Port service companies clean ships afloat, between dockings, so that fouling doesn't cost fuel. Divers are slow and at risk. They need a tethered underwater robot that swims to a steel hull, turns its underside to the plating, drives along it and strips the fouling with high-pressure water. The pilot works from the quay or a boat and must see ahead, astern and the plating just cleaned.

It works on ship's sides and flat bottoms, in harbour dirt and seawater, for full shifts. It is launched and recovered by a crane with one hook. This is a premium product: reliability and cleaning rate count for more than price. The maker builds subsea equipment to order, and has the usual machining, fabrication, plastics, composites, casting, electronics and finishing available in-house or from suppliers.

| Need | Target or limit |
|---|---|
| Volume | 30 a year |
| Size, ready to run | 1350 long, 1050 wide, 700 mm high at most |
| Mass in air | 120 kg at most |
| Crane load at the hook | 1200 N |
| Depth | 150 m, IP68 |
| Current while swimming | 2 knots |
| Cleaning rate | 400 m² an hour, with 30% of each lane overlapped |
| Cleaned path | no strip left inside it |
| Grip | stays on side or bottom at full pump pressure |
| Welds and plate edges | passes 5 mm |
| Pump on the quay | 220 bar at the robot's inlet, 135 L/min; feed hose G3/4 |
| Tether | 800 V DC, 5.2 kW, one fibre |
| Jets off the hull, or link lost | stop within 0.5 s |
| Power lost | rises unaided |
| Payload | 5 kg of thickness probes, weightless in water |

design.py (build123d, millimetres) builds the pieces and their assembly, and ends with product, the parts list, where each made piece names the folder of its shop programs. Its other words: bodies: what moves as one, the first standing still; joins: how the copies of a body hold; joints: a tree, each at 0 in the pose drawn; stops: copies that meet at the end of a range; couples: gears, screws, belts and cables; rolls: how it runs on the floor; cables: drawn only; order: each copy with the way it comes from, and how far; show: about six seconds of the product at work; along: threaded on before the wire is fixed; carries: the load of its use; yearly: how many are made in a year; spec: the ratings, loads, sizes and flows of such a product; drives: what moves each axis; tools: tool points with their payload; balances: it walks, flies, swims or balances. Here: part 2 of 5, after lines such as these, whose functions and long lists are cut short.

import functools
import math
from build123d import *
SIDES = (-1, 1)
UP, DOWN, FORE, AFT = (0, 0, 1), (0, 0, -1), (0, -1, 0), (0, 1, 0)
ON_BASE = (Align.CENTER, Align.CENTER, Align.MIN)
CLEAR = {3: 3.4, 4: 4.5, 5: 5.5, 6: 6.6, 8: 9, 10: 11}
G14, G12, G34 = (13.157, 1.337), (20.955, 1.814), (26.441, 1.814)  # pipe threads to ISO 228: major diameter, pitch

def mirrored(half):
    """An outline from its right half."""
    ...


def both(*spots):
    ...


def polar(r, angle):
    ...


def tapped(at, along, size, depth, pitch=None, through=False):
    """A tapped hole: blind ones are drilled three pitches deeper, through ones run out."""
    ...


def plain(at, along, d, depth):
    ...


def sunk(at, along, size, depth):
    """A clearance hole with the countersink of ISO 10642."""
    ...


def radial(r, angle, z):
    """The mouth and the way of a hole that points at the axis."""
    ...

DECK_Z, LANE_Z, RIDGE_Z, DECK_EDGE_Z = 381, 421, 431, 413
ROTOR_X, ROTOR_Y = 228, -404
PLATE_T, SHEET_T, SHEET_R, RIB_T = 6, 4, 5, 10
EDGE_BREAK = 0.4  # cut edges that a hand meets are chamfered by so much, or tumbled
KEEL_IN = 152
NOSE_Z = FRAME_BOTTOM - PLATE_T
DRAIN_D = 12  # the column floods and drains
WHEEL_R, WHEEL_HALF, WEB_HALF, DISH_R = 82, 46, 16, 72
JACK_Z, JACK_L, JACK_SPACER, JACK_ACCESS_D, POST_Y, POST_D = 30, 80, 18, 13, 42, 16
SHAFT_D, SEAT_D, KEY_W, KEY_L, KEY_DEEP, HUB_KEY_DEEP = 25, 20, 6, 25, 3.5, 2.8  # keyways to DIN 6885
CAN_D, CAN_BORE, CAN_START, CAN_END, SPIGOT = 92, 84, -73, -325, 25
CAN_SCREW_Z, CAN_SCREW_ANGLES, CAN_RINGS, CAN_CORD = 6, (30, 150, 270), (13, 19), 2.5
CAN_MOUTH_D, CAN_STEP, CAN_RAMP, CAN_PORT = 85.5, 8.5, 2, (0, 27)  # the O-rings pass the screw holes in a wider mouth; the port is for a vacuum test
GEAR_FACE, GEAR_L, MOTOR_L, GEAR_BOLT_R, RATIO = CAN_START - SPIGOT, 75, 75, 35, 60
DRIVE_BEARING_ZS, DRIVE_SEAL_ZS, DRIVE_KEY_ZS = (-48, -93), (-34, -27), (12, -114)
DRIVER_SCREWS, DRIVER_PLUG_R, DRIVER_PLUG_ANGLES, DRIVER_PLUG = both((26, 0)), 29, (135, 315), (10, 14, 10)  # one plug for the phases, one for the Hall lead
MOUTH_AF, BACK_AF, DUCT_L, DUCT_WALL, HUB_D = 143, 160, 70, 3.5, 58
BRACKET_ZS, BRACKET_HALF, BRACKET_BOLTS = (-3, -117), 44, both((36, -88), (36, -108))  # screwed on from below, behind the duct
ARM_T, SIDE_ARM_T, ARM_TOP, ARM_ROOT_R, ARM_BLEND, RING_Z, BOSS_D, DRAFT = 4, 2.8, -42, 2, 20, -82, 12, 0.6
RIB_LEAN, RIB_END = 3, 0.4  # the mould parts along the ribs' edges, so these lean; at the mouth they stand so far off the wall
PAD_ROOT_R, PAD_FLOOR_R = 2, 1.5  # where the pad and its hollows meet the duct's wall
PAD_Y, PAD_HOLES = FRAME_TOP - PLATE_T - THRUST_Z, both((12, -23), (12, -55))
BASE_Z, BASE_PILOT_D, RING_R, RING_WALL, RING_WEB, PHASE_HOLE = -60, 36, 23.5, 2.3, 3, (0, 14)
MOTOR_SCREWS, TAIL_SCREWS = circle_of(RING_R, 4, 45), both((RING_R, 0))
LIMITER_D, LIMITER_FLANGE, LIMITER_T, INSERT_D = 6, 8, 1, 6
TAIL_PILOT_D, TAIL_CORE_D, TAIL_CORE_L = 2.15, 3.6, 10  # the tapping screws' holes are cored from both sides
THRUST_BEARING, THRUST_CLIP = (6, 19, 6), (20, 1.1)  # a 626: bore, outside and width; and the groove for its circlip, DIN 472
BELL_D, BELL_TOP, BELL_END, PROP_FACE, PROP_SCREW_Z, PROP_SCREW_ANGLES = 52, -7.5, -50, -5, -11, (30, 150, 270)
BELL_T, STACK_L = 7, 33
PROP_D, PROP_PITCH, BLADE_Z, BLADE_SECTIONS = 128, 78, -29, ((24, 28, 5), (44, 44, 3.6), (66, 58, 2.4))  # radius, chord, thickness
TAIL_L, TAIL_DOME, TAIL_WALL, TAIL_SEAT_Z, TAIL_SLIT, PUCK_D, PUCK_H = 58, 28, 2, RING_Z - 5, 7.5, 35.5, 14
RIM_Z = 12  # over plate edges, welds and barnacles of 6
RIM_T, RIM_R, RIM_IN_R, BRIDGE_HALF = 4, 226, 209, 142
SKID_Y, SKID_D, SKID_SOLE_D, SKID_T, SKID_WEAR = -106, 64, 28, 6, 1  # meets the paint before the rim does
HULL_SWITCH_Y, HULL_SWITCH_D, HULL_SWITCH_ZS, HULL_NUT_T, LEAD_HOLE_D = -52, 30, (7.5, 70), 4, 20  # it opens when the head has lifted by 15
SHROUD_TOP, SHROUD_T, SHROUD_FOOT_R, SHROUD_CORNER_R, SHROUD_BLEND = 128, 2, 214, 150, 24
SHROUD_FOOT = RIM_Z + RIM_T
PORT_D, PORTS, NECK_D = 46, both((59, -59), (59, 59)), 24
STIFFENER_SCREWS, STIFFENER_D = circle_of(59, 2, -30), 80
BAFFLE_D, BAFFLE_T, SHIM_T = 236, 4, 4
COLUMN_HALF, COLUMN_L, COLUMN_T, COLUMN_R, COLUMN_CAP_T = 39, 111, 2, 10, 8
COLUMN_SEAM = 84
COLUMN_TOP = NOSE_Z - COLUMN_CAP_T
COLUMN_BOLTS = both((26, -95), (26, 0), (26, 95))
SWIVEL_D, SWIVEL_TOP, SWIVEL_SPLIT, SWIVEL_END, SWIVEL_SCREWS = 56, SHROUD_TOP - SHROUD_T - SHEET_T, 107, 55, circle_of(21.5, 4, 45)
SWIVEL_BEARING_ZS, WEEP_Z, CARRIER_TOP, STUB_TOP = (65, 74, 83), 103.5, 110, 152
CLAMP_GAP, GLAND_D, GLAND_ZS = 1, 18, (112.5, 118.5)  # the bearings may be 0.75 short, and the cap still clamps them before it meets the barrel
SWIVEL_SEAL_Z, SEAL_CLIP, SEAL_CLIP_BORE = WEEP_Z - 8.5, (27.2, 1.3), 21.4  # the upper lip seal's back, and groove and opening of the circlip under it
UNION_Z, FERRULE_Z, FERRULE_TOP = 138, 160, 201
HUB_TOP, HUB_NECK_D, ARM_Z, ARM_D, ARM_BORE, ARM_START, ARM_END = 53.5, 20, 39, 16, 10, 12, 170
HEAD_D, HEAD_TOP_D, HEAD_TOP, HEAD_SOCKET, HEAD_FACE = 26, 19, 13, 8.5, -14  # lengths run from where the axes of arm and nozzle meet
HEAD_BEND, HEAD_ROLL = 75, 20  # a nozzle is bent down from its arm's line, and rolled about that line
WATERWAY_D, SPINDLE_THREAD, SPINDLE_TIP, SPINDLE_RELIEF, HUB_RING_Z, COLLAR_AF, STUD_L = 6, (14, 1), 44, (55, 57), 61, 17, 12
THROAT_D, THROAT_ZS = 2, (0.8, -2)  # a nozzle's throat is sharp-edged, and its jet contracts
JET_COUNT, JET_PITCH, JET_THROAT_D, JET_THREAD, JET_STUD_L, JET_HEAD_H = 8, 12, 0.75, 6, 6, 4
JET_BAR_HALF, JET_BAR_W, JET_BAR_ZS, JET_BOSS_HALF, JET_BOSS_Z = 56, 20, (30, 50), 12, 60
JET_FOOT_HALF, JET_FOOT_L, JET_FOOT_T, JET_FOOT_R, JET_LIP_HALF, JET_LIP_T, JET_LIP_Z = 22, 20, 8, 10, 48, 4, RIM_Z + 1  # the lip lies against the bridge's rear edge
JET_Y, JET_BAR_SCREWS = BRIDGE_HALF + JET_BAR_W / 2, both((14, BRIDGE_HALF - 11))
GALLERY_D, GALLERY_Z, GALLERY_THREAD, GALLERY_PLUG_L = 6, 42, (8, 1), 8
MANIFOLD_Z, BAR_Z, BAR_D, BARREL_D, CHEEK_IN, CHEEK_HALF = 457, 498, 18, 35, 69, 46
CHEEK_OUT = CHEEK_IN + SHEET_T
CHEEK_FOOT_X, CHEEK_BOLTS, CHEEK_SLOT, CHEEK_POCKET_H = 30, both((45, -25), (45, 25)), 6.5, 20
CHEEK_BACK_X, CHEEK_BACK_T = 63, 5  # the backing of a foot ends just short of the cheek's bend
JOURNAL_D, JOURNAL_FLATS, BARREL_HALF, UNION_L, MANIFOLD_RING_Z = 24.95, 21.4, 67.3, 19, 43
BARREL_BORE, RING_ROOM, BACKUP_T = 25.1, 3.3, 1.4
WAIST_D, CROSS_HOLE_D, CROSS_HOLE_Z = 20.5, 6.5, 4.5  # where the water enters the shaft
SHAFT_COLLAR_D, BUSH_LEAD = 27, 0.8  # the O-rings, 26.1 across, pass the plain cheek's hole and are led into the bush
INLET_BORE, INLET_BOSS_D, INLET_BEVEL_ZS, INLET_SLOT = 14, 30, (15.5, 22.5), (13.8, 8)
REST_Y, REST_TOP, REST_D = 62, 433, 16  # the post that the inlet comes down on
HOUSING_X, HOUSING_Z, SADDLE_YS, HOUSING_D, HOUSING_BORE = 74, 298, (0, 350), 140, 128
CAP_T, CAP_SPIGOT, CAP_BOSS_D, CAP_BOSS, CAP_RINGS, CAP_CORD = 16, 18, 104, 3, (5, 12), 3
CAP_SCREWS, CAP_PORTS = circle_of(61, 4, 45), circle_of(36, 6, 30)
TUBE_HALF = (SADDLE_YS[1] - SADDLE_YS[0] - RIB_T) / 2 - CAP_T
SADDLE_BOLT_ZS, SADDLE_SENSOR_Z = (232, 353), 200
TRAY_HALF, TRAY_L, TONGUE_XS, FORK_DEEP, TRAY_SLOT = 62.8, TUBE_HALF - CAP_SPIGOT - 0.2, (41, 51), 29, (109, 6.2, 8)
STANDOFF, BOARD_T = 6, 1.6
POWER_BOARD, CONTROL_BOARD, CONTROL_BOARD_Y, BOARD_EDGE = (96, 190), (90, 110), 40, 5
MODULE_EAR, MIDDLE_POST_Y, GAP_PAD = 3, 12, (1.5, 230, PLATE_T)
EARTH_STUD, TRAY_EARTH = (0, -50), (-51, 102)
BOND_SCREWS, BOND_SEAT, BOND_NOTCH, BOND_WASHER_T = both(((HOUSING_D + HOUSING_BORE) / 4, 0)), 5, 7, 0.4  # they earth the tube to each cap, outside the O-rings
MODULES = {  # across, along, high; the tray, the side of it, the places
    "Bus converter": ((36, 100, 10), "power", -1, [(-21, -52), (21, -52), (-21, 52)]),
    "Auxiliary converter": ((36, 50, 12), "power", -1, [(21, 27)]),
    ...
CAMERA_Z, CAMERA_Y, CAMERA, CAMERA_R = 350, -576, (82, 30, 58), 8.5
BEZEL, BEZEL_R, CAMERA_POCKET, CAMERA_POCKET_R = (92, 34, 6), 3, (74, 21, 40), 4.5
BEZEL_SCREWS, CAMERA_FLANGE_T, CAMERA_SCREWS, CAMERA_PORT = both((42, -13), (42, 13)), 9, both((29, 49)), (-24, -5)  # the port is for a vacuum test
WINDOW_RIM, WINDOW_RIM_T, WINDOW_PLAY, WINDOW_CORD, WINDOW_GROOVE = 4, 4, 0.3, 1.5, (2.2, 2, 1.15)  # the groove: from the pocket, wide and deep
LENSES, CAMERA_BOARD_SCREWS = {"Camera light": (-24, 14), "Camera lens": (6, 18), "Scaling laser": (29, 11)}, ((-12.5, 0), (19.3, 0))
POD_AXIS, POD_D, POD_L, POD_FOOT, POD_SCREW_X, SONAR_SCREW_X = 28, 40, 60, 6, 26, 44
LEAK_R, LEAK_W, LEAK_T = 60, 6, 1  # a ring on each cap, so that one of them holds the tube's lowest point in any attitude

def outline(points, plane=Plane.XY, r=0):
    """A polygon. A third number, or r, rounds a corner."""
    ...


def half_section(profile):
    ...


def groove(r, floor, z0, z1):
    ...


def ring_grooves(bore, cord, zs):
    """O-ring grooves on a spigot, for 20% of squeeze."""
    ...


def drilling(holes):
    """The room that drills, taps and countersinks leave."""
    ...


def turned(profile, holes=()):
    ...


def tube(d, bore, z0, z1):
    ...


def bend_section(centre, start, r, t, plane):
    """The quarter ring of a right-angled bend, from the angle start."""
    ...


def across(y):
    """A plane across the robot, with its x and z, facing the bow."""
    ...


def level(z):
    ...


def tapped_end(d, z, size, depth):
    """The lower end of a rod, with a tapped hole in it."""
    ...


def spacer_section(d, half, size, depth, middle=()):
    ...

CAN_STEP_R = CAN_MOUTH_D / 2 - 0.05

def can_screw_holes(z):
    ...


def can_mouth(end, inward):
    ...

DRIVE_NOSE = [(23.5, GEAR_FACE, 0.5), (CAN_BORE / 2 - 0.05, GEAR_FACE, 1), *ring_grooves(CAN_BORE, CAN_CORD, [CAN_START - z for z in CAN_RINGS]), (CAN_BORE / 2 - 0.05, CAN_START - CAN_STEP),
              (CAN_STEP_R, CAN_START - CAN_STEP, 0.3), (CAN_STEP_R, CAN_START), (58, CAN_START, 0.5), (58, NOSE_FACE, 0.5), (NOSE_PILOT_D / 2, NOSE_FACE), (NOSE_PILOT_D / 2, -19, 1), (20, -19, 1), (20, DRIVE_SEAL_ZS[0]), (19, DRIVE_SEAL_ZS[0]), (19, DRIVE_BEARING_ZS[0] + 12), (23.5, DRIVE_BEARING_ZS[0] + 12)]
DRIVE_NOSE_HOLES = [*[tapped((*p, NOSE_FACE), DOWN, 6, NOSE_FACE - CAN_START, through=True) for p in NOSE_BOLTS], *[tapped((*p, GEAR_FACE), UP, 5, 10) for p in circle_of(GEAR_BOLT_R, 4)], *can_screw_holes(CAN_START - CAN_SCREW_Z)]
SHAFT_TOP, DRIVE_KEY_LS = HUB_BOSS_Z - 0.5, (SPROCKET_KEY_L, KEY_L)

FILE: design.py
DRIVE_SHAFT = [(0, -130), (SEAT_D / 2 - 0.01, -130, 1), (SEAT_D / 2 - 0.01, GEAR_FACE + 2), (SHAFT_D / 2 + 0.005, GEAR_FACE + 2, 1), (SHAFT_D / 2 + 0.005, DRIVE_BEARING_ZS[1] + 12), (15, DRIVE_BEARING_ZS[1] + 12, 0.3), (15, DRIVE_BEARING_ZS[0], 0.3),
               (SHAFT_D / 2 + 0.005, DRIVE_BEARING_ZS[0]), (SHAFT_D / 2 + 0.005, -WEB_HALF, 1), (SEAT_D / 2 - 0.01, -WEB_HALF), (SEAT_D / 2 - 0.01, SHAFT_TOP, 1), (4, SHAFT_TOP), (4, SHAFT_TOP - 20), (3.4, SHAFT_TOP - 20), (3.4, SHAFT_TOP - 24), (0, SHAFT_TOP - 26)]
DRIVE_CAN = [*can_mouth(CAN_END, 1)[::-1], (CAN_D / 2, CAN_END, 0.5), (CAN_D / 2, CAN_START, 0.5), *can_mouth(CAN_START, -1)]
DRIVE_CAN_HOLES = [plain(*radial(CAN_D / 2, a, z), CLEAR[4], 6) for a in CAN_SCREW_ANGLES for z in (CAN_START - CAN_SCREW_Z, CAN_END + CAN_SCREW_Z)]
DRIVE_CAP = [(8, -6), (CAN_D / 2, -6, 1), (CAN_D / 2, 0, 0.3), (CAN_STEP_R, 0), (CAN_STEP_R, CAN_STEP, 0.3), (CAN_BORE / 2 - 0.05, CAN_STEP), *ring_grooves(CAN_BORE, CAN_CORD, CAN_RINGS), (CAN_BORE / 2 - 0.05, SPIGOT, 1), (8, SPIGOT)]
DRIVE_CAP_HOLES = [*can_screw_holes(CAN_SCREW_Z), *[tapped((*p, SPIGOT), DOWN, 3, 8) for p in DRIVER_SCREWS], tapped((*CAN_PORT, -6), UP, 10, SPIGOT + 6, 1, through=True)]


def make_drive_nose():
    """Seats for two 6005 bearings, 47 H7, and two lip seals, 40 H8."""
    return turned(DRIVE_NOSE, DRIVE_NOSE_HOLES)


def make_drive_shaft():
    with BuildPart() as shaft:
        revolve(half_section(DRIVE_SHAFT), Axis.Z)
        with BuildSketch(Plane.YZ.offset(SEAT_D / 2 - KEY_DEEP)):
            for z, length in zip(DRIVE_KEY_ZS, DRIVE_KEY_LS):
                with Locations((0, z)):
                    SlotOverall(length, KEY_W, rotation=90)
        extrude(amount=KEY_W, mode=Mode.SUBTRACT)
    return shaft.part


def make_drive_can():
    return turned(DRIVE_CAN, DRIVE_CAN_HOLES)


def make_drive_cap():
    return turned(DRIVE_CAP, DRIVE_CAP_HOLES)


# ---------------------------------------------------------------- thrusters

def duct_flats(z):
    return MOUTH_AF - (BACK_AF - MOUTH_AF) * z / DUCT_L


def duct_cone():
    with BuildPart() as cone:
        for z in (0, -DUCT_L):
            with BuildSketch(level(z)) as shape:
                RegularPolygon(duct_flats(z) / 2, 6, major_radius=False)
                fillet(shape.vertices(), 6)
        loft(ruled=True)
    return cone.part


def duct_ways():
    """The four waterways between wall, arms and ring, with every corner rounded."""
    with BuildPart() as ways:
        for z, r in ((RING_Z, ARM_ROOT_R), (0, ARM_ROOT_R / 3)):
            grow = (z - RING_Z) * math.tan(math.radians(DRAFT))
            with BuildSketch(level(z)) as way:
                RegularPolygon(duct_flats(z) / 2 - DUCT_WALL, 6, major_radius=False)
                with Locations((ARM_T / 2 + grow, SIDE_ARM_T / 2 + grow)):
                    Rectangle(BACK_AF, BACK_AF, align=(Align.MIN, Align.MIN), mode=Mode.INTERSECT)
                Circle(HUB_D / 2 + grow, mode=Mode.SUBTRACT)
                fillet(way.vertices(), r)
        loft(ruled=True)
        mirror(about=Plane.XZ)
        mirror(about=Plane.YZ)
    return ways.part


def duct_throat():
    """The room of motor and propeller, ahead of the arms."""
    with BuildPart() as throat:
        with BuildSketch():
            RegularPolygon(MOUTH_AF / 2 - DUCT_WALL - RIB_END, 6, major_radius=False)
        extrude(amount=BASE_Z - 1, taper=RIB_LEAN)
        revolve(outline([(0, BASE_Z), (HUB_D / 2 + 6, BASE_Z, ARM_BLEND), (PROP_D / 2, ARM_TOP, ARM_BLEND), (BACK_AF / 2, 0), (0, 0)], Plane.XZ), Axis.Z, mode=Mode.INTERSECT)
        with BuildSketch(level(BASE_Z)), Locations(TAIL_SCREWS):
            Circle(TAIL_CORE_D / 2)
        extrude(amount=-TAIL_CORE_L, taper=DRAFT)
    return throat.part


def make_duct():
    """Moulded: the arms, 22 to 30 deep, run out along the wall as ribs and bear 25 MPa at full thrust; ring and pad are cored."""
    (x, front), (_, rear) = PAD_HOLES[-2:]
    middle, wide, long, high = (0, (front + rear) / 2), 2 * x + BOSS_D, front - rear + BOSS_D, PAD_Y - MOUTH_AF / 2
    with BuildPart() as duct:
        with BuildSketch(across(PAD_Y)), Locations(middle):
            RectangleRounded(wide, long, BOSS_D / 2)
        extrude(amount=high, taper=-DRAFT)
        with BuildSketch(across(PAD_Y)) as hollows, Locations(middle):
            Rectangle(wide - 5, long - 2 * BOSS_D)
            Rectangle(wide - 2 * BOSS_D, long - 5)
            Rectangle(2.5, long, mode=Mode.SUBTRACT)
            fillet(hollows.vertices(), 2)
        extrude(amount=high, taper=DRAFT, mode=Mode.SUBTRACT)
        with BuildSketch(across(PAD_Y)), Locations(PAD_HOLES):
            Circle(INSERT_D / 2)
        extrude(amount=high, taper=DRAFT, mode=Mode.SUBTRACT)
        add(duct_cone())
        wall, *floors = duct.faces().filter_by(Plane((0, 0, 0), z_dir=(0, 2 * DUCT_L, BACK_AF - MOUTH_AF))).sort_by(SortBy.AREA, reverse=True)
        fillet(wall.inner_wires().edges(), PAD_ROOT_R)
        fillet([e for floor in floors[:2] for e in floor.edges()], PAD_FLOOR_R)
        revolve(half_section([(0, RING_Z), (HUB_D / 2 + 4, RING_Z), (BACK_AF / 2 - DUCT_WALL - 0.2, -DUCT_L), (0, -DUCT_L)]), Axis.Z)
        add(duct_ways(), mode=Mode.SUBTRACT)
        add(duct_throat(), mode=Mode.SUBTRACT)
        with BuildSketch(level(BASE_Z - RING_WEB)) as hollows:
            Circle(HUB_D / 2 - RING_WALL)
            Circle(BASE_PILOT_D / 2 + RING_WALL, mode=Mode.SUBTRACT)
            Rectangle(HUB_D, TAIL_PILOT_D + 2 * RING_WALL, mode=Mode.SUBTRACT)
            Rectangle(ARM_T, HUB_D, mode=Mode.SUBTRACT)
            with PolarLocations(0, 2, 45, 180):
                Rectangle(HUB_D, LIMITER_D + 2 * RING_WALL, mode=Mode.SUBTRACT)
            fillet(hollows.vertices(), 1.5)
            with Locations(TAIL_SCREWS):
                Circle(TAIL_PILOT_D / 2)
        extrude(amount=RING_Z - BASE_Z + RING_WEB, taper=-DRAFT, mode=Mode.SUBTRACT)
        revolve(half_section([(0, RING_Z), (BASE_PILOT_D / 2 + 0.36, RING_Z), (BASE_PILOT_D / 2 + 0.13, BASE_Z), (0, BASE_Z)]), Axis.Z, mode=Mode.SUBTRACT)
        with Locations(MOTOR_SCREWS):
            add(turned([(0, RING_Z), (LIMITER_D / 2 + 0.16, RING_Z), (LIMITER_D / 2 - 0.04, BASE_Z - 2.5), (LIMITER_D / 2 - 0.04, BASE_Z), (0, BASE_Z)]), mode=Mode.SUBTRACT)
    return duct.part


BRACKET_HOLES = [sunk((x, PAD_Y + PLATE_T, z), FORE, 5, PLATE_T) for x, z in PAD_HOLES]


def make_thruster_bracket():
    """It comes off the deck plate with its thruster, while the deck stays on."""
    with BuildPart() as bracket:
        with BuildSketch(across(PAD_Y)):
            add(outline(mirrored([(BRACKET_HALF, z) for z in BRACKET_ZS]), r=4))
            with Locations(BRACKET_BOLTS):
                Circle(CLEAR[5] / 2, mode=Mode.SUBTRACT)
        extrude(amount=-PLATE_T)
        add(drilling(BRACKET_HOLES), mode=Mode.SUBTRACT)
    return bracket.part


@functools.cache
def make_right_propeller():
    """At 3400 rpm and standing still it takes 2.5 N m and gives 195 N. The hub is a cup that fits over the magnet rotor."""
    with BuildPart() as blade:
        for r, chord, thick in BLADE_SECTIONS:
            with BuildSketch(Plane((0, -r, BLADE_Z), x_dir=(1, 0, 0), z_dir=FORE)):
                SlotOverall(chord, thick, rotation=math.degrees(math.atan2(PROP_PITCH, 2 * math.pi * r)))
        loft()
        Cylinder(PROP_D / 2, 2 * DUCT_L, mode=Mode.INTERSECT)
    with BuildPart() as propeller:
        revolve(half_section([(0, BELL_END), (HUB_D / 2, BELL_END), (HUB_D / 2, PROP_FACE, 1), (0, PROP_FACE)]), Axis.Z)
        with PolarLocations(0, 3):
            add(blade.part)
        revolve(half_section(tube(BELL_D + 0.3, 0, BELL_END, BELL_TOP)), Axis.Z, mode=Mode.SUBTRACT)
        for angle in PROP_SCREW_ANGLES:
            with Locations(Plane((*polar(HUB_D / 2 - 0.3, angle + 60), PROP_SCREW_Z), z_dir=(*polar(1, angle + 60), 0))):
                CounterSinkHole(CLEAR[3] / 2, 3.4, 5, 90)
    return propeller.part


def make_left_propeller():
    return mirror(make_right_propeller(), Plane.YZ)


def bullet(inset, top):
    shoulder, tip = (HUB_D / 2 - inset, RING_Z - TAIL_L + TAIL_DOME), (9, RING_Z - TAIL_L + inset)
    with BuildPart() as body:
        with BuildSketch(Plane.XZ):
            with BuildLine():
                Polyline(tip, (0, tip[1]), (0, top), (shoulder[0], top), shoulder)
                TangentArc(shoulder, tip, tangent=(0, -1))
            make_face()
        revolve(axis=Axis.Z)
    return body.part


def screw_channels(grow):
    with BuildSketch(level(TAIL_SEAT_Z)) as channels:
        with Locations(both((RING_R + 6, 0))):
            SlotCenterToCenter(12, 6.6 + 2 * grow)
    return channels.sketch


def make_tail_cone():
    """A flooded cover over the driver and the heads of the motor's screws; the cable goes in by a slit and leaves by its tip."""
    seat, tip = RING_Z - PUCK_H, RING_Z - TAIL_L
    with BuildPart() as hollow:
        add(bullet(TAIL_WALL, seat - TAIL_WALL))
        extrude(screw_channels(TAIL_WALL), TAIL_L, dir=DOWN, mode=Mode.SUBTRACT)
        revolve(half_section([(0, RING_Z), (PUCK_D / 2 + 0.2, RING_Z), (PUCK_D / 2 + 0.2, seat), (16, seat), (16, seat - 3), (4, seat - 3), (4, tip), (0, tip)]), Axis.Z)
    with BuildPart() as cone:
        add(bullet(0, RING_Z))
        add(hollow.part, mode=Mode.SUBTRACT)
        with Locations(TAIL_SCREWS):
            Hole(CLEAR[3] / 2, -TAIL_SEAT_Z)
        extrude(screw_channels(0), TAIL_L, dir=DOWN, mode=Mode.SUBTRACT)
        with BuildSketch(level(RING_Z)), PolarLocations(RING_R - 4, 4, 45):
            SlotCenterToCenter(8, LIMITER_FLANGE + 0.6)
        extrude(amount=-LIMITER_T - 4.6, mode=Mode.SUBTRACT)
        with BuildSketch(level(RING_Z)):
            Rectangle(TAIL_SLIT, HUB_D, align=(Align.CENTER, Align.MIN))
        extrude(amount=-TAIL_L, mode=Mode.SUBTRACT)
    return cone.part


BASE_TOP, BASE_END, THRUST_SEAT_Z, THRUSTER_SHAFT_END = BELL_END + STACK_L + 0.5, BASE_Z - 3, BASE_Z + THRUST_BEARING[2], BASE_Z - 9
THRUSTER_BASE = [(THRUST_BEARING[1] / 2, BASE_END, 0.3), (BASE_PILOT_D / 2, BASE_END, 0.5), (BASE_PILOT_D / 2, BASE_Z), (HUB_D / 2, BASE_Z, 0.3), (HUB_D / 2, BELL_END - 2, 0.3), (11, BELL_END - 2), (11, BELL_END), (7.98, BELL_END), (7.98, BASE_TOP, 0.5), (5, BASE_TOP, 0.3),
                 (5, THRUST_SEAT_Z + 0.6), (8, THRUST_SEAT_Z + 0.6), (8, THRUST_SEAT_Z), (THRUST_BEARING[1] / 2, THRUST_SEAT_Z), *groove(THRUST_BEARING[1] / 2, THRUST_CLIP[0] / 2, BASE_Z, BASE_Z - THRUST_CLIP[1])]
THRUSTER_BASE_HOLES = [*[tapped((*p, BASE_Z), UP, 4, 8, through=True) for p in MOTOR_SCREWS], plain((*PHASE_HOLE, BASE_END), UP, 5, 13)]
THRUSTER_SHAFT = [(0, THRUSTER_SHAFT_END), (2.5, THRUSTER_SHAFT_END, 0.5), *groove(2.5, 1.95, BASE_Z - 1.2, BASE_Z + 0.4)[:3], (THRUST_BEARING[0] / 2, BASE_Z + 0.4, 0.3), (THRUST_BEARING[0] / 2, THRUST_SEAT_Z), (3.975, THRUST_SEAT_Z, 0.1),
                  (3.975, BELL_TOP - BELL_T - 1), (4.015, BELL_TOP - BELL_T - 0.8), (4.015, BELL_TOP, 0.5), (0, BELL_TOP)]


def make_thruster_base():
    """The ball bearing takes the 195 N either way, for 2400 hours at full speed; the bush at the other end only guides."""
    return turned(THRUSTER_BASE, THRUSTER_BASE_HOLES)


def make_thruster_shaft():
    """Its seat in the magnet rotor is knurled; an M5 nut holds the bearing's inner ring against its shoulder."""
    return turned(THRUSTER_SHAFT)


# ---------------------------------------------------------------- cleaning head

SHROUD_H = SHROUD_TOP - SHROUD_FOOT
SHROUD_LEAN = math.atan2(SHROUD_FOOT_R - SHROUD_CORNER_R, SHROUD_H)
SHROUD_NECK_HOLE = NECK_D + 0.5
SHROUD_HOLES = [*[{**plain((x, -y, 0), UP, PORT_D, SHROUD_T + 1), "countersink": PORT_D + 2 * EDGE_BREAK} for x, y in PORTS],
                *[plain((x, -y, 0), UP, CLEAR[4], SHROUD_T + 1) for x, y in STIFFENER_SCREWS]]


def make_shroud():
    """Spun, and drawn as it lies on the mandrel: top down."""
    outer = SHROUD_FOOT_R - SHROUD_T * math.sin(SHROUD_LEAN) * math.tan(SHROUD_LEAN), SHROUD_H - SHROUD_T * math.sin(SHROUD_LEAN)
    inner = outer[0] - SHROUD_T * math.cos(SHROUD_LEAN), SHROUD_H
    knee = inner[0] - (SHROUD_H - SHROUD_T) * math.tan(SHROUD_LEAN), SHROUD_T, SHROUD_BLEND - SHROUD_T
    with BuildPart() as shroud:
        revolve(outline([(SHROUD_NECK_HOLE / 2, 0), (SHROUD_CORNER_R, 0, SHROUD_BLEND), outer, inner, knee, (SHROUD_NECK_HOLE / 2, SHROUD_T)], Plane.XZ), Axis.Z)
        add(drilling(SHROUD_HOLES), mode=Mode.SUBTRACT)
    return shroud.part


RIM_HOLES = [tapped((*p, RIM_Z + RIM_T), DOWN, 5, RIM_T, through=True) for p in [(0, SKID_Y), *JET_BAR_SCREWS]]


def make_skid():
    """A ramp of 15 degrees all round; its screw lies below the sole."""
    seat = {**plain((0, 0, -SKID_T), UP, CLEAR[5], SKID_T + 2), "countersink": 2.24 * 5 + 2 * SKID_WEAR}
    return turned([(0, 0), (SKID_D / 2, 0), (SKID_D / 2, -1.2), (SKID_SOLE_D / 2, -SKID_T), (0, -SKID_T)], [seat])


def make_rim():
    with BuildPart() as rim:
        with BuildSketch(level(RIM_Z)):
            Rectangle(ROTOR_X, 2 * BRIDGE_HALF)
            with Locations(both((ROTOR_X, 0))):
                Circle(RIM_R)
                Circle(RIM_IN_R, mode=Mode.SUBTRACT)
            with Locations((0, HULL_SWITCH_Y)):
                Circle(HULL_SWITCH_D / 2 + 0.25, mode=Mode.SUBTRACT)
            with Locations((0, -HULL_SWITCH_Y)):
                Circle(DRAIN_D / 2, mode=Mode.SUBTRACT)
        extrude(amount=RIM_T)
        add(drilling(RIM_HOLES), mode=Mode.SUBTRACT)
    return rim.part


def column_foot(y):
    """Height at which a side of the column meets the shroud's cone."""
    return SHROUD_FOOT + max(0, 0.1 + (SHROUD_FOOT_R - math.hypot(ROTOR_X - COLUMN_HALF, y)) / math.tan(SHROUD_LEAN))


def make_column_half():
    """A channel with a long and a short leg, which stands on the rim's bridge; its legs are cut to the shrouds' cones."""
    y, x = COLUMN_L - COLUMN_R, COLUMN_HALF - COLUMN_R
    with BuildPart() as column:
        for s, arcs in zip(SIDES, (1, 6)):
            end = s * COLUMN_SEAM
            seam = [(v, column_foot(v)) for v in [-y + (end + y) * k / (2 * arcs) for k in range(2 * arcs + 1)]]
            with BuildSketch(Plane.YZ.offset(s * (COLUMN_HALF - COLUMN_T / 2))):
                with BuildLine():
                    for k in range(arcs):
                        ThreePointArc(*seam[2 * k:2 * k + 3])
                    Polyline(seam[-1], (end, COLUMN_TOP), (-y, COLUMN_TOP), seam[0])
                make_face()
            extrude(amount=COLUMN_T / 2, both=True)
            extrude(bend_section((s * x, -y), 225 + 45 * s, COLUMN_R - COLUMN_T, COLUMN_T, level(SHROUD_FOOT)), COLUMN_TOP - SHROUD_FOOT, dir=UP)
        extrude(outline(mirrored([(x, SHROUD_FOOT), (x, COLUMN_TOP)]), across(-COLUMN_L)), COLUMN_T, dir=AFT)
    return column.part


COLUMN_CAP_HOLES = [tapped((*p, NOSE_Z), DOWN, 6, COLUMN_CAP_T, through=True) for p in COLUMN_BOLTS]


def make_column_cap():
    with BuildPart() as cap:
        with BuildSketch(level(COLUMN_TOP)):
            RectangleRounded(2 * COLUMN_HALF, 2 * COLUMN_L, COLUMN_R)
            SlotOverall(170, 26, rotation=90, mode=Mode.SUBTRACT)
            with Locations((0, HULL_SWITCH_Y)):  # for the hull switch and its box spanner
                Circle(HULL_SWITCH_D / 2 + 5, mode=Mode.SUBTRACT)
        extrude(amount=COLUMN_CAP_T)
        add(drilling(COLUMN_CAP_HOLES), mode=Mode.SUBTRACT)
    return cap.part


STIFFENER_HOLES = [tapped((*p, SWIVEL_TOP + SHEET_T), DOWN, 4, SHEET_T, through=True) for p in STIFFENER_SCREWS]


SHIM_Z = SWIVEL_TOP - SHIM_T
BAFFLE_Z = SHIM_Z - BAFFLE_T


def eared_ring(d, bore, z, t, holes=0):
    with BuildPart() as plate:
        with BuildSketch(level(z)):
            Circle(d / 2)
            SlotCenterPoint((0, 0), STIFFENER_SCREWS[0], 14)
            Circle(bore / 2, mode=Mode.SUBTRACT)
            if holes:
                with Locations(STIFFENER_SCREWS):
                    Circle(holes / 2, mode=Mode.SUBTRACT)
        extrude(amount=t)
    return plate.part

def make_shroud_stiffener():
    """The heads of the swivel's screws stand in its four holes, and hold the swivel against the union's spanner."""
    with BuildPart() as plate:
        add(eared_ring(STIFFENER_D, SHROUD_NECK_HOLE, SWIVEL_TOP, SHEET_T))
        with Locations([(*p, SWIVEL_TOP + SHEET_T) for p in SWIVEL_SCREWS]):
            Hole(4.5)
        add(drilling(STIFFENER_HOLES), mode=Mode.SUBTRACT)
    return plate.part


def make_baffle_shim():
    return eared_ring(STIFFENER_D, SWIVEL_D + 1, SHIM_Z, SHIM_T, CLEAR[4])


def make_baffle():
    """Keeps fingers out of the ports."""
    return eared_ring(BAFFLE_D, SWIVEL_D + 1, BAFFLE_Z, BAFFLE_T, CLEAR[4])


# The jets stand nearly square to the hull. They lean back, which turns the rotor, and outward, so that their wash leaves under the rim and draws water out of the shroud.
# That suction and the vertical thrusters hold the head down against the recoil.
SWIVEL_SCREW_Z, CARRIER_RING_Z, SWIVEL_CAP_Z = SWIVEL_TOP - 2, 97.5, SWIVEL_SPLIT + CLAMP_GAP
SWIVEL_CAP = [(16.1, SWIVEL_CAP_Z, 0.3), (SWIVEL_D / 2, SWIVEL_CAP_Z, 0.5), (SWIVEL_D / 2, SWIVEL_TOP, 0.5), (NECK_D / 2 - 1.2, SWIVEL_TOP), (NECK_D / 2 - 1.2, SWIVEL_TOP + 3), (NECK_D / 2, SWIVEL_TOP + 3), (NECK_D / 2, UNION_Z - 1, 1),
              (9, UNION_Z - 1), (9, UNION_Z + 2.5), (G12[0] / 2, UNION_Z + 2.5), (G12[0] / 2, STUB_TOP, 1.2), (5.25, STUB_TOP, 1), (5.25, GLAND_ZS[1]), (GLAND_D / 2, GLAND_ZS[1]), (GLAND_D / 2, CARRIER_TOP, 0.8), (16.1, CARRIER_TOP)]
SWIVEL_BARREL = [(15, SWIVEL_END, 0.5), (SWIVEL_D / 2, SWIVEL_END, 3), (SWIVEL_D / 2, SWIVEL_SPLIT, 0.5), (16.5, SWIVEL_SPLIT, 0.5), (16.5, WEEP_Z - 2), (16, WEEP_Z - 3.5),
                 (16, SWIVEL_BEARING_ZS[0]), (13, SWIVEL_BEARING_ZS[0]), (13, SWIVEL_END + 7.3), (15, SWIVEL_END + 7.3)]
SWIVEL_BARREL_HOLES = [*[tapped((*p, SWIVEL_SPLIT), DOWN, 5, 15) for p in SWIVEL_SCREWS], plain(*radial(SWIVEL_D / 2, 0, WEEP_Z), 3, 13)]
COLLAR_Z, SEAL_CLIP_ZS = SWIVEL_BEARING_ZS[-1] + 9, (SWIVEL_SEAL_Z - SEAL_CLIP[1], SWIVEL_SEAL_Z)
SEAL_CARRIER = [(13, COLLAR_Z, 0.5), (15.975, COLLAR_Z, 0.3), *groove(15.975, 14.8, CARRIER_RING_Z - 1, CARRIER_RING_Z + 1), *groove(15.975, 14.5, WEEP_Z - 1.5, WEEP_Z + 1.5), (15.975, CARRIER_TOP, 0.5),
                (GLAND_D / 2 - 0.02, CARRIER_TOP), (GLAND_D / 2 - 0.02, GLAND_ZS[0]), (5.075, GLAND_ZS[0]), (5.075, WEEP_Z + 2, 0.5), (9, WEEP_Z + 2), (9, WEEP_Z - 1.5), (13, WEEP_Z - 1.5),
                *groove(13, SEAL_CLIP[0] / 2, *SEAL_CLIP_ZS[::-1])]
SEAL_CARRIER_HOLES = [plain(*radial(16, 0, WEEP_Z), 2.5, 8)]
SPINDLE_TOP, FEED_TUBE_ZS = WEEP_Z - 0.5, (COLLAR_Z, GLAND_ZS[1] + 3.5)
SPINDLE = [(3.5, SPINDLE_TIP), (SPINDLE_THREAD[0] / 2, SPINDLE_TIP, 0.7), *groove(SPINDLE_THREAD[0] / 2, 6.3, *SPINDLE_RELIEF)[:3], (7.505, SPINDLE_RELIEF[1], 0.25), *groove(7.505, 6.3, HUB_RING_Z - 1, HUB_RING_Z + 1),
           (7.505, COLLAR_Z), (9.5, COLLAR_Z, 0.3), (9.5, COLLAR_Z + 2.5, 0.3), (7.5, COLLAR_Z + 2.5), (7.5, SPINDLE_TOP, 0.7),
           (4.985, SPINDLE_TOP, 0.3), (4.985, COLLAR_Z), (3.5, COLLAR_Z)]
FEED_TUBE = [(3.5, FEED_TUBE_ZS[0]), (5, FEED_TUBE_ZS[0], 0.4), (5, FEED_TUBE_ZS[1], 0.6), (3.5, FEED_TUBE_ZS[1])]
HUB_NECK_TOP, HUB_THREAD_ZS = SWIVEL_BEARING_ZS[0], (SPINDLE_RELIEF[0] + 1, SPINDLE_TIP - 1.5)
ROTOR_HUB = [(0, ARM_Z - 13), (18, ARM_Z - 13, 2), (18, HUB_TOP, 1), (HUB_NECK_D / 2, HUB_TOP), (HUB_NECK_D / 2, HUB_NECK_TOP - 1), (HUB_NECK_D / 2 - 0.3, HUB_NECK_TOP), (7.95, HUB_NECK_TOP), (7.525, HUB_NECK_TOP - 1.2), (7.525, HUB_THREAD_ZS[0]),
             *[(SPINDLE_THREAD[0] / 2, z) for z in HUB_THREAD_ZS], (6.5, HUB_THREAD_ZS[1]), (6.5, ARM_Z - 4.5), (0, ARM_Z - 8.4)]
NOZZLE_HEAD = [(G14[0] / 2, HEAD_FACE), (10.55, HEAD_FACE), (10.55, HEAD_FACE - 1), (HEAD_D / 2, HEAD_FACE - 1, 0.3), (HEAD_D / 2, HEAD_FACE + STUD_L), (HEAD_TOP_D / 2, HEAD_TOP, 0.5), (0, HEAD_TOP), (0, HEAD_FACE + STUD_L + 6.05),
               (5.9, HEAD_FACE + STUD_L + 2.5), (5.9, HEAD_FACE + STUD_L), (G14[0] / 2, HEAD_FACE + STUD_L)]
NOZZLE = [(2.5, -5), (10.4, -5, 0.5), (10.4, 0, 0.2), (5.5, 0), (5.5, 2.5), (G14[0] / 2, 2.5), (G14[0] / 2, STUD_L, 0.9), (3, STUD_L), (3, 2), *[(THROAT_D / 2, z) for z in THROAT_ZS], (2.5, -2.9)]  # resonator, throat, bell mouth
NOZZLE_FLATS, NOZZLE_FLAT_L, ARM_L = 17, 3.5, ARM_END - ARM_START


def make_swivel_cap():
    """Neck M24 x 1.5, stub G1/2, gland for a pressure seal 10 x 18. It bears on the carrier, and so clamps the bearings' outer rings."""
    with BuildPart() as cap:
        revolve(half_section(SWIVEL_CAP), Axis.Z)
        with Locations([(*p, SWIVEL_TOP) for p in SWIVEL_SCREWS]):
            CounterBoreHole(CLEAR[5] / 2, 4.75, SWIVEL_TOP - SWIVEL_SCREW_Z)
    return cap.part


def make_swivel_barrel():
    """Packed with grease. Two of its three 7002 bearings share the 1.7 kN of the pressure, the third faces them. The carrier's O-ring passes the weep hole in a wider mouth."""
    return turned(SWIVEL_BARREL, SWIVEL_BARREL_HOLES)


def make_seal_carrier():
    """Its nose stands 2.5 inside the gland, so the gap at the seal's heel is 0.02 whatever the bearings' width. A circlip backs its lip seal against the sea in the weep hole."""
    return turned(SEAL_CARRIER, SEAL_CARRIER_HOLES)


def make_spindle():
    """A socket holds it by its collar while the hub is screwed on; the hub's O-ring lies in a groove, and seals in the neck's bore."""
    with BuildPart() as spindle:
        revolve(half_section(SPINDLE), Axis.Z)
        with BuildSketch(level(COLLAR_Z)):
            Circle(COLLAR_AF)
            RegularPolygon(COLLAR_AF / 2, 6, major_radius=False, mode=Mode.SUBTRACT)
        extrude(amount=SPINDLE_TOP - COLLAR_Z, mode=Mode.SUBTRACT)
    return spindle.part


def make_feed_tube():
    return turned(FEED_TUBE)


def make_rotor_hub():
    """Its neck clamps the bearings' inner rings on 97 mm2: 8 kN at 20 N m, against 3.9 kN of the water."""
    with BuildPart() as hub:
        revolve(half_section(ROTOR_HUB), Axis.Z)
        for s in SIDES:
            with Locations(Plane((s * 18, 0, ARM_Z), z_dir=(s, 0, 0))):
                CounterBoreHole(WATERWAY_D / 2, ARM_D / 2 + 0.05, 18 - ARM_START, 18)
    return hub.part


def make_rotor_arm():
    return turned(tube(ARM_D, ARM_BORE, 0, ARM_L))


def make_nozzle_head():
    """An elbow, tapered to pass under the shroud's cone. Port G1/4 to ISO 1179, with a recess that centres the bonded seal."""
    socket = Plane.XY.rotated((0, -HEAD_BEND, 0)).offset(HEAD_SOCKET)
    with BuildPart() as head:
        revolve(half_section(NOZZLE_HEAD), Axis.Z)
        with BuildSketch(socket):
            Circle(ARM_D / 2 + 0.05)
        extrude(amount=HEAD_D / 2, mode=Mode.SUBTRACT)
        add(drilling([plain(socket.origin, -socket.z_dir, WATERWAY_D, HEAD_SOCKET)]), mode=Mode.SUBTRACT)
    return head.part


def make_nozzle():
    with BuildPart() as nozzle:
        revolve(half_section(NOZZLE), Axis.Z)
        with Locations([(s * (NOZZLE_FLATS / 2 + 2), 0, NOZZLE[0][1]) for s in SIDES]):
            Box(4, 20, NOZZLE_FLAT_L, align=ON_BASE, mode=Mode.SUBTRACT)
    return nozzle.part


JET_XS, JET_FOOT_TOP = [JET_PITCH * (k - (JET_COUNT - 1) / 2) for k in range(JET_COUNT)], SHROUD_FOOT + JET_FOOT_T
JET_FOOT = mirrored([(JET_FOOT_HALF, BRIDGE_HALF - JET_FOOT_L), (JET_FOOT_HALF, BRIDGE_HALF, JET_FOOT_R), (JET_LIP_HALF, BRIDGE_HALF), (JET_LIP_HALF, BRIDGE_HALF + JET_LIP_T)])
GALLERY_ENDS = [((s * JET_BAR_HALF, JET_Y, GALLERY_Z), (-s, 0, 0)) for s in SIDES]
JET_BAR_HOLES = [*[plain(*end, GALLERY_D, JET_BAR_HALF) for end in GALLERY_ENDS], *[tapped(*end, GALLERY_THREAD[0], GALLERY_PLUG_L + 1.5, GALLERY_THREAD[1]) for end in GALLERY_ENDS],
                 tapped((0, JET_Y, JET_BOSS_Z), DOWN, G14[0], STUD_L + 2.1, G14[1]), *[tapped((x, JET_Y, JET_BAR_ZS[0]), UP, JET_THREAD, JET_STUD_L + 1.5) for x in JET_XS],
                 *[plain((*p, SHROUD_FOOT), UP, CLEAR[5], JET_FOOT_T + 1) for p in JET_BAR_SCREWS]]


def make_jet_bar():
    """Port G1/4 to ISO 1179. The gallery is drilled from both ends, and plugged."""
    low, high = JET_BAR_ZS
    with BuildPart() as bar:
        extrude(outline(mirrored([(JET_BAR_HALF, low), (JET_BAR_HALF, high), (JET_BOSS_HALF, high), (JET_BOSS_HALF, JET_BOSS_Z)]), across(BRIDGE_HALF)), JET_BAR_W, dir=AFT)
        extrude(outline(mirrored([(JET_LIP_HALF, JET_LIP_Z), (JET_LIP_HALF, low)]), across(BRIDGE_HALF)), JET_LIP_T, dir=AFT)
        extrude(outline(JET_FOOT, level(SHROUD_FOOT)), JET_FOOT_T, dir=UP)
        add(drilling(JET_BAR_HOLES), mode=Mode.SUBTRACT)
    return bar.part


# ---------------------------------------------------------------- hose manifold

def cheek(d, flats):
    low = DECK_Z + SHEET_T + SHEET_R
    with BuildPart() as plate:
        with BuildSketch(Plane.YZ.offset(CHEEK_IN)):
            add(outline(mirrored([(CHEEK_HALF, low), (CHEEK_HALF, LANE_Z, 10), (11, BAR_Z + 13, 12)])))
            with Locations((0, BAR_Z)):
                Circle(CLEAR[10] / 2, mode=Mode.SUBTRACT)
            with BuildSketch(mode=Mode.SUBTRACT), Locations((0, MANIFOLD_Z)):
                Circle(d / 2 + 0.15)
                Rectangle(flats + 0.2, BARREL_D, mode=Mode.INTERSECT)
        extrude(amount=SHEET_T)
        extrude(bend_section((CHEEK_IN - SHEET_R, low), 270, SHEET_R, SHEET_T, across(-CHEEK_HALF)), 2 * CHEEK_HALF, dir=AFT)
        with BuildSketch(level(DECK_Z)):
            add(outline([(CHEEK_IN - SHEET_R, -CHEEK_HALF), (CHEEK_IN - SHEET_R, CHEEK_HALF), (CHEEK_FOOT_X, CHEEK_HALF, 6), (CHEEK_FOOT_X, -CHEEK_HALF, 6)]))
            with Locations(CHEEK_BOLTS):
                Circle(CLEAR[8] / 2, mode=Mode.SUBTRACT)
        extrude(amount=SHEET_T)
    return plate.part


def make_keyed_cheek():
    """Its hole has two flats, which keep the manifold's shaft from turning."""
    return cheek(JOURNAL_D, JOURNAL_FLATS)


def make_plain_cheek():
    return cheek(SHAFT_COLLAR_D, BARREL_D)


def make_cheek_backing():
    """It lies on a cheek's foot, under the bolts' heads, and takes most of the bending when the robot hangs."""
    with BuildPart() as backing:
        with BuildSketch(level(DECK_Z + SHEET_T)):
            add(outline([(CHEEK_BACK_X, -CHEEK_HALF), (CHEEK_BACK_X, CHEEK_HALF), (CHEEK_FOOT_X, CHEEK_HALF, 6), (CHEEK_FOOT_X, -CHEEK_HALF, 6)]))
            with Locations(CHEEK_BOLTS):
                Circle(CLEAR[8] / 2, mode=Mode.SUBTRACT)
        extrude(amount=CHEEK_BACK_T)
    return backing.part


RING_GROOVE = MANIFOLD_RING_Z - RING_ROOM / 2, MANIFOLD_RING_Z + RING_ROOM / 2 + BACKUP_T
SHAFT_END = [(6.5, -CHEEK_OUT - 11, 0.8), (G12[0] / 2, -CHEEK_OUT - 11, 1.2), *groove(G12[0] / 2, 9, -CHEEK_OUT - 3, 0.2 - CHEEK_OUT)[:3], (JOURNAL_D / 2, 0.2 - CHEEK_OUT, 0.8)]
MANIFOLD_SHAFT = [*SHAFT_END, *[p for floor, a, b in ((10.55, -RING_GROOVE[1], -RING_GROOVE[0]), (WAIST_D / 2, -9, 9), (10.55, *RING_GROOVE)) for p in groove(JOURNAL_D / 2, floor, a, b)],
                  (JOURNAL_D / 2, CHEEK_IN), (SHAFT_COLLAR_D / 2, CHEEK_IN, 0.5), (SHAFT_COLLAR_D / 2, CHEEK_OUT - 0.2, 0.5), *[(p[0], -p[1], *p[2:]) for p in SHAFT_END[-2::-1]]]
MANIFOLD_SHAFT_HOLES = [plain((-JOURNAL_D / 2, 0, s * CROSS_HOLE_Z), (1, 0, 0), CROSS_HOLE_D, JOURNAL_D + 1) for s in SIDES]
BARREL_END = [(BARREL_BORE / 2, 15.5 - BARREL_HALF, 0.8), (14, 15.5 - BARREL_HALF), (14, -BARREL_HALF, 0.3), (BARREL_D / 2, -BARREL_HALF, 0.3)]
BARREL_RELIEF = [(BARREL_BORE / 2, 11), (13.1, 8), (13.1, -8), (BARREL_BORE / 2, -11)]  # lets the O-ring pass the inlet's hole unharmed
MANIFOLD_BARREL = [*BARREL_END, *[(p[0], -p[1], *p[2:]) for p in BARREL_END[::-1]], *BARREL_RELIEF]
INLET = [(INLET_BORE / 2, INLET_BEVEL_ZS[0]), (INLET_BORE / 2 + 1, INLET_BEVEL_ZS[0]), (INLET_BOSS_D / 2, INLET_BEVEL_ZS[1]), (INLET_BOSS_D / 2, 23.5), *groove(G34[0] / 2, 12, 23.5, 26)[1:], (G34[0] / 2, 39, 1.2), (INLET_BORE / 2, 39, 1)]
LIFTING_BAR = spacer_section(BAR_D, CHEEK_IN, 10, 19)
INLET_REST = [*tapped_end(REST_D, 0, 6, 16), (REST_D / 2, REST_TOP - DECK_Z, 1), (0, REST_TOP - DECK_Z)]


def make_manifold_shaft():
    """G1/2 at both ends."""
    with BuildPart() as shaft:
        revolve(half_section(MANIFOLD_SHAFT), Axis.Z)
        add(drilling(MANIFOLD_SHAFT_HOLES), mode=Mode.SUBTRACT)
        with Locations([(s * (JOURNAL_FLATS / 2 + 2), 0, -CHEEK_IN - 5) for s in SIDES]):
            Box(4, JOURNAL_D, 10, mode=Mode.SUBTRACT)
    return shaft.part


def make_manifold_barrel():
    """The water enters by a slot that lies round the barrel, in a wall of 4.4: 185 MPa at the slot's edge at 220 bar."""
    with BuildPart() as barrel:
        revolve(half_section(MANIFOLD_BARREL), Axis.Z)
        with BuildSketch(Plane.YZ):
            SlotOverall(*INLET_SLOT)
        extrude(amount=BARREL_D, mode=Mode.SUBTRACT)
    return barrel.part


def make_inlet():
    """G3/4, for the feed hose. Its boss is coped to the barrel, and bevelled for a weld that fills the groove from the bore outward."""
    with BuildPart() as inlet:
        revolve(half_section(INLET), Axis.Z)
        Cylinder(BARREL_D / 2, INLET_BOSS_D, rotation=(0, 90, 0), mode=Mode.SUBTRACT)
    return inlet.part


def make_lifting_bar():
    return turned(LIFTING_BAR)


def make_inlet_rest():
    return turned(INLET_REST)


# ---------------------------------------------------------------- pressure housings

HOUSING_TUBE = [(HOUSING_BORE / 2, -TUBE_HALF, 1), (HOUSING_D / 2, -TUBE_HALF, 0.5), (HOUSING_D / 2, TUBE_HALF, 0.5), (HOUSING_BORE / 2, TUBE_HALF, 1)]
HOUSING_CAP = [(0, -CAP_SPIGOT), (HOUSING_BORE / 2 - 0.05, -CAP_SPIGOT, 1), *ring_grooves(HOUSING_BORE, CAP_CORD, [-z for z in CAP_RINGS]), (HOUSING_BORE / 2 - 0.05, 0), (HOUSING_D / 2, 0, 0.3), (HOUSING_D / 2, CAP_T, 0.5),
               (CAP_BOSS_D / 2 - 0.2, CAP_T), (CAP_BOSS_D / 2 - 0.2, CAP_T + CAP_BOSS, 0.5), (0, CAP_T + CAP_BOSS)]
HOUSING_CAP_HOLES = [*[tapped((*p, CAP_T), DOWN, 5, 11.4) for p in CAP_SCREWS], *[tapped((*p, CAP_T + CAP_BOSS), DOWN, 16, CAP_T + CAP_BOSS + CAP_SPIGOT, 1.5, through=True) for p in [*CAP_PORTS, (0, 0)]],
                     tapped((*EARTH_STUD, -CAP_SPIGOT), UP, 4, 11), *[plain((*p, BOND_SEAT), DOWN, CLEAR[3], BOND_SEAT + 1) for p in BOND_SCREWS]]
HOUSING_TUBE_HOLES = [tapped((*p, s * TUBE_HALF), (0, 0, -s), 3, 7.5) for s in SIDES for p in BOND_SCREWS]
SADDLE_HOLES = [*[tapped((s * KEEL_IN, 0, z), (-s, 0, 0), 5, 14) for s in SIDES for z in SADDLE_BOLT_ZS], *[tapped((s * POD_SCREW_X, -RIB_T / 2, SADDLE_SENSOR_Z), AFT, 5, RIB_T, through=True) for s in SIDES],
                *[plain((s * HOUSING_X + x, -RIB_T / 2, HOUSING_Z + z), AFT, CLEAR[5], RIB_T + 1) for s in SIDES for x, z in CAP_SCREWS]]


def make_housing_tube():
    return turned(HOUSING_TUBE, HOUSING_TUBE_HOLES)


def make_housing_cap():
    """Six ports M16 x 1.5 round one for the vacuum test, a slot for the tray's tongues, a hole for the earth screw and notches for the tube's screws."""
    with BuildPart() as cap:
        revolve(half_section(HOUSING_CAP), Axis.Z)
        add(drilling(HOUSING_CAP_HOLES), mode=Mode.SUBTRACT)
        with BuildSketch(level(-CAP_SPIGOT)):
            SlotOverall(*TRAY_SLOT[:2])
        extrude(amount=TRAY_SLOT[2], mode=Mode.SUBTRACT)
        with BuildSketch(level(BOND_SEAT)), Locations(both((BOND_SCREWS[1][0] + BOND_NOTCH / 2, 0))):
            SlotCenterToCenter(BOND_NOTCH, BOND_NOTCH)
        extrude(amount=CAP_T, mode=Mode.SUBTRACT)
    return cap.part


def make_housing_saddle():
    with BuildPart() as saddle:
        with BuildSketch(Plane.XZ):
            add(outline(mirrored([(38, SADDLE_SENSOR_Z - 14, 8), (50, 220, 10), (KEEL_IN, 220), (KEEL_IN, 365), (120, 372, 5)])))
            with Locations(both((HOUSING_X, HOUSING_Z))):
                Circle(CAP_BOSS_D / 2, mode=Mode.SUBTRACT)
        extrude(amount=RIB_T / 2, both=True)
        add(drilling(SADDLE_HOLES), mode=Mode.SUBTRACT)
    return saddle.part


def board_holes(size, y=0):
    """A post at each corner; the long board has two more between its plugs."""
    end = size[1] / 2 - BOARD_EDGE
    return both(*[(size[0] / 2 - BOARD_EDGE, y + v) for v in (-end, end, MIDDLE_POST_Y)[:2 + (size == POWER_BOARD)]])


def module_screws(name):
    (_, along, _), _, _, spots = MODULES[name]
    return [(x, y + s * (along / 2 - 4)) for x, y in spots for s in SIDES]


def tray_holes(which, board):
    spots = board + [p for name, module in MODULES.items() if module[1] == which for p in module_screws(name)]
    return [tapped((*p, PLATE_T / 2), DOWN, 3, PLATE_T, through=True) for p in spots]


POWER_TRAY_HOLES = [*tray_holes("power", board_holes(POWER_BOARD)), tapped((*TRAY_EARTH, PLATE_T / 2), DOWN, 4, PLATE_T, through=True)]
CONTROL_TRAY_HOLES = tray_holes("control", board_holes(CONTROL_BOARD, CONTROL_BOARD_Y))


def tray(holes):
    """Each end is an open fork: the leads are laid into it, and come away with the cap. The corners clear the leak probe."""
    tongue, (inner, outer) = TRAY_L + TRAY_SLOT[2] - 0.2, TONGUE_XS
    end = [(TRAY_HALF, TRAY_L - 3, 2), (LEAK_R - LEAK_W + 1, TRAY_L - 3), (LEAK_R - LEAK_W + 1, TRAY_L), (outer, TRAY_L), (outer, tongue, 1), (inner, tongue, 1), (inner, TRAY_L - FORK_DEEP, 5)]
    with BuildPart() as plate:
        with BuildSketch():
            add(outline(mirrored([(p[0], -p[1], *p[2:]) for p in end[::-1]] + end)))
        extrude(amount=PLATE_T / 2, both=True)
        add(drilling(holes), mode=Mode.SUBTRACT)
    return plate.part


def make_power_tray():
    return tray(POWER_TRAY_HOLES)


def make_control_tray():
    return tray(CONTROL_TRAY_HOLES)


def bare_board(size):
    with BuildPart() as board:
        with BuildSketch():
            Rectangle(*size)
            with Locations(board_holes(size)):
                Circle(1.6, mode=Mode.SUBTRACT)
        extrude(amount=BOARD_T)
    return board.part


def make_power_board():
    return bare_board(POWER_BOARD)


def make_control_board():
    return bare_board(CONTROL_BOARD)


# ---------------------------------------------------------------- front camera; z = 0 is its face

WINDOW_SEAT, CAMERA_FLANGE_Z = -BEZEL[2] - WINDOW_RIM_T, -BEZEL[2] - CAMERA_FLANGE_T
CAMERA_HOLES = [*[tapped((x, CAMERA[1] / 2, -y), FORE, 5, 11) for x, y in CAMERA_SCREWS], *[tapped((*p, -CAMERA_POCKET[2]), DOWN, 3, 7.5) for p in CAMERA_BOARD_SCREWS],
                *[tapped((*p, -CAMERA[2]), UP, size, CAMERA[2] - CAMERA_POCKET[2], pitch, through=True) for p, size, pitch in (((0, 0), 16, 1.5), (CAMERA_PORT, 10, 1))],
                *[plain((*p, -BEZEL[2]), DOWN, CLEAR[3], CAMERA_FLANGE_T + 1) for p in BEZEL_SCREWS]]
BEZEL_HOLES = [{**tapped((*p, -BEZEL[2]), UP, 3, 3.8), "depth": 4.6} for p in BEZEL_SCREWS]


def camera_opening(z, wider=0):
    """The pocket's outline, grown by so much all round."""
    with BuildSketch() as opening:
        RectangleRounded(CAMERA_POCKET[0] + 2 * wider, CAMERA_POCKET[1] + 2 * wider, CAMERA_POCKET_R + wider)
    return level(z) * opening.sketch


def make_camera_housing():
    """The pocket has room behind the board for its lead."""
    middle, wide, deep = WINDOW_GROOVE
    with BuildPart() as housing:
        with BuildSketch(level(-BEZEL[2])):
            RectangleRounded(*BEZEL[:2], BEZEL_R)
        extrude(amount=-CAMERA_FLANGE_T)
        with BuildSketch(level(-CAMERA[2])):
            RectangleRounded(*CAMERA[:2], CAMERA_R)
        extrude(amount=CAMERA[2] + CAMERA_FLANGE_Z)
        extrude(camera_opening(-CAMERA_POCKET[2]), CAMERA_POCKET[2], mode=Mode.SUBTRACT)
        extrude(camera_opening(WINDOW_SEAT, WINDOW_RIM), WINDOW_RIM_T, mode=Mode.SUBTRACT)
        with BuildSketch(level(WINDOW_SEAT)):
            add(camera_opening(0, middle + wide / 2))
            add(camera_opening(0, middle - wide / 2), mode=Mode.SUBTRACT)
        extrude(amount=-deep, mode=Mode.SUBTRACT)
        add(drilling(CAMERA_HOLES), mode=Mode.SUBTRACT)
    return housing.part


def make_camera_window():
    """Its rim lies on the O-ring, free to grow with the warmth; its middle is flush with the bezel."""
    with BuildPart() as window:
        extrude(camera_opening(WINDOW_SEAT, WINDOW_RIM - WINDOW_PLAY), WINDOW_RIM_T)
        extrude(camera_opening(-BEZEL[2], -WINDOW_PLAY), BEZEL[2])
    return window.part


def make_camera_bezel():
    """Screwed on from behind."""
    with BuildPart() as bezel:
        with BuildSketch():
            RectangleRounded(*BEZEL[:2], BEZEL_R)
            add(camera_opening(0), mode=Mode.SUBTRACT)
        extrude(amount=-BEZEL[2])
        add(drilling(BEZEL_HOLES), mode=Mode.SUBTRACT)
    return bezel.part


def make_window_o_ring():
    """Drawn as it lies in its groove."""
    way = camera_opening(0, WINDOW_GROOVE[0]).face().outer_wire()
    with BuildPart() as ring:
        with BuildSketch(Plane(way @ 0, z_dir=way % 0)):
            Circle(WINDOW_CORD / 2)
        sweep(path=way)
    return ring.part


def make_camera_bracket():
    with BuildPart() as bracket:
        with BuildSketch():
            add(outline(mirrored([(CAMERA[0] / 2, 1 - CAMERA_FLANGE_Z), (CAMERA[0] / 2, CAMERA[2] + 4)]), r=4))
            with Locations(CAMERA_SCREWS):
                Circle(4, mode=Mode.SUBTRACT)
        extrude(amount=RIB_T)
    return bracket.part


# ---------------------------------------------------------------- standard parts

def shank(d, length):
    return [(0, -length), (d / 2, -length, 0.1 * d)]


def make_cap_screw(d, length):
    head = {3: 5.5, 4: 7, 5: 8.5, 6: 10, 8: 13}[d]
    with BuildPart() as screw:
        revolve(half_section([*shank(d, length), (d / 2, 0), (head / 2, 0), (head / 2, d, 0.08 * d), (0, d)]), Axis.Z)
        with BuildSketch(level(d)):
            RegularPolygon(0.4 * d, 6, major_radius=False)
        extrude(amount=-0.55 * d, mode=Mode.SUBTRACT)
    return screw.part


def make_sunk_screw(d, length):
    with BuildPart() as screw:
        revolve(half_section([*shank(d, length), (d / 2, -0.62 * d), (1.12 * d, 0), (0, 0)]), Axis.Z)
        with BuildSketch():
            RegularPolygon(0.32 * d, 6, major_radius=False)
        extrude(amount=-0.44 * d, mode=Mode.SUBTRACT)
    return screw.part


def make_button_screw(d, length):
    r, high = {4: 3.8, 5: 4.75}.get(d, 0.875 * d), 0.55 * d
    with BuildPart() as screw:
        with BuildSketch(Plane.XZ):
            with BuildLine():
                Polyline((0.4 * r, high), (0, high), (0, -length), (0.4 * d, -length), (d / 2, 0.1 * d - length), (d / 2, 0), (r, 0), (r, 0.15 * high))
                RadiusArc((r, 0.15 * high), (0.4 * r, high), -1.1 * r)
            make_face()
        revolve(axis=Axis.Z)
        with BuildSketch(level(high)):
            RegularPolygon(0.3 * d, 6, major_radius=False)
        extrude(amount=-0.7 * high, mode=Mode.SUBTRACT)
    return screw.part


def make_tapping_screw(d, length):
    with BuildPart() as screw:
        revolve(half_section([(0, -length), (0.1 * d, -length), (d / 2, 0.8 * d - length), (d / 2, 0), (0.95 * d, 0), (0.95 * d, 0.83 * d, 0.33 * d), (0, 0.83 * d)]), Axis.Z)
        with BuildSketch(level(0.83 * d)), PolarLocations(0, 2, 0, 180):
            Rectangle(d, 0.25 * d)
        extrude(amount=-0.5 * d, mode=Mode.SUBTRACT)
    return screw.part


def hexagon(flats, z0, z1, profile, bore=0):
    """A turned part with a hexagon on it."""
    with BuildPart() as piece:
        with BuildSketch(level(z0)):
            RegularPolygon(flats / 2, 6, major_radius=False)
        extrude(amount=z1 - z0)
        if profile:
            revolve(half_section(profile), Axis.Z)
        if bore:
            revolve(half_section(bore), Axis.Z, mode=Mode.SUBTRACT)
    return piece.part


def make_jack_screw():
    return hexagon(10, 0, 4, [*shank(6, JACK_L), (3, 0), (0, 0)])


def make_thin_nut():
    return hexagon(10, 0, 3, None, tube(6, 0, 0, 3))


def make_lock_nut(d):
    flats, high, whole = {4: (7, 3.2, 5), 5: (8, 4.7, 6.2), 6: (10, 5.2, 7), 8: (13, 6.8, 9.2)}[d]
    return hexagon(flats, 0, high, tube(0.9 * flats, 0, 0, whole), tube(d, 0, 0, whole))


def make_ring(d, bore, z0, z1):
    return turned(tube(d, bore, z0, z1))


def make_bush(bore, d, length, flange, t, lead=0.3, nose=0.4):
    return turned([(bore / 2, t - length), (d / 2, t - length, nose), (d / 2, 0), (flange / 2, 0), (flange / 2, t), (bore / 2, t, lead)])


def make_o_ring(bore, cord):
    with BuildPart() as ring:
        Torus((bore + cord) / 2, cord / 2)
    return ring.part
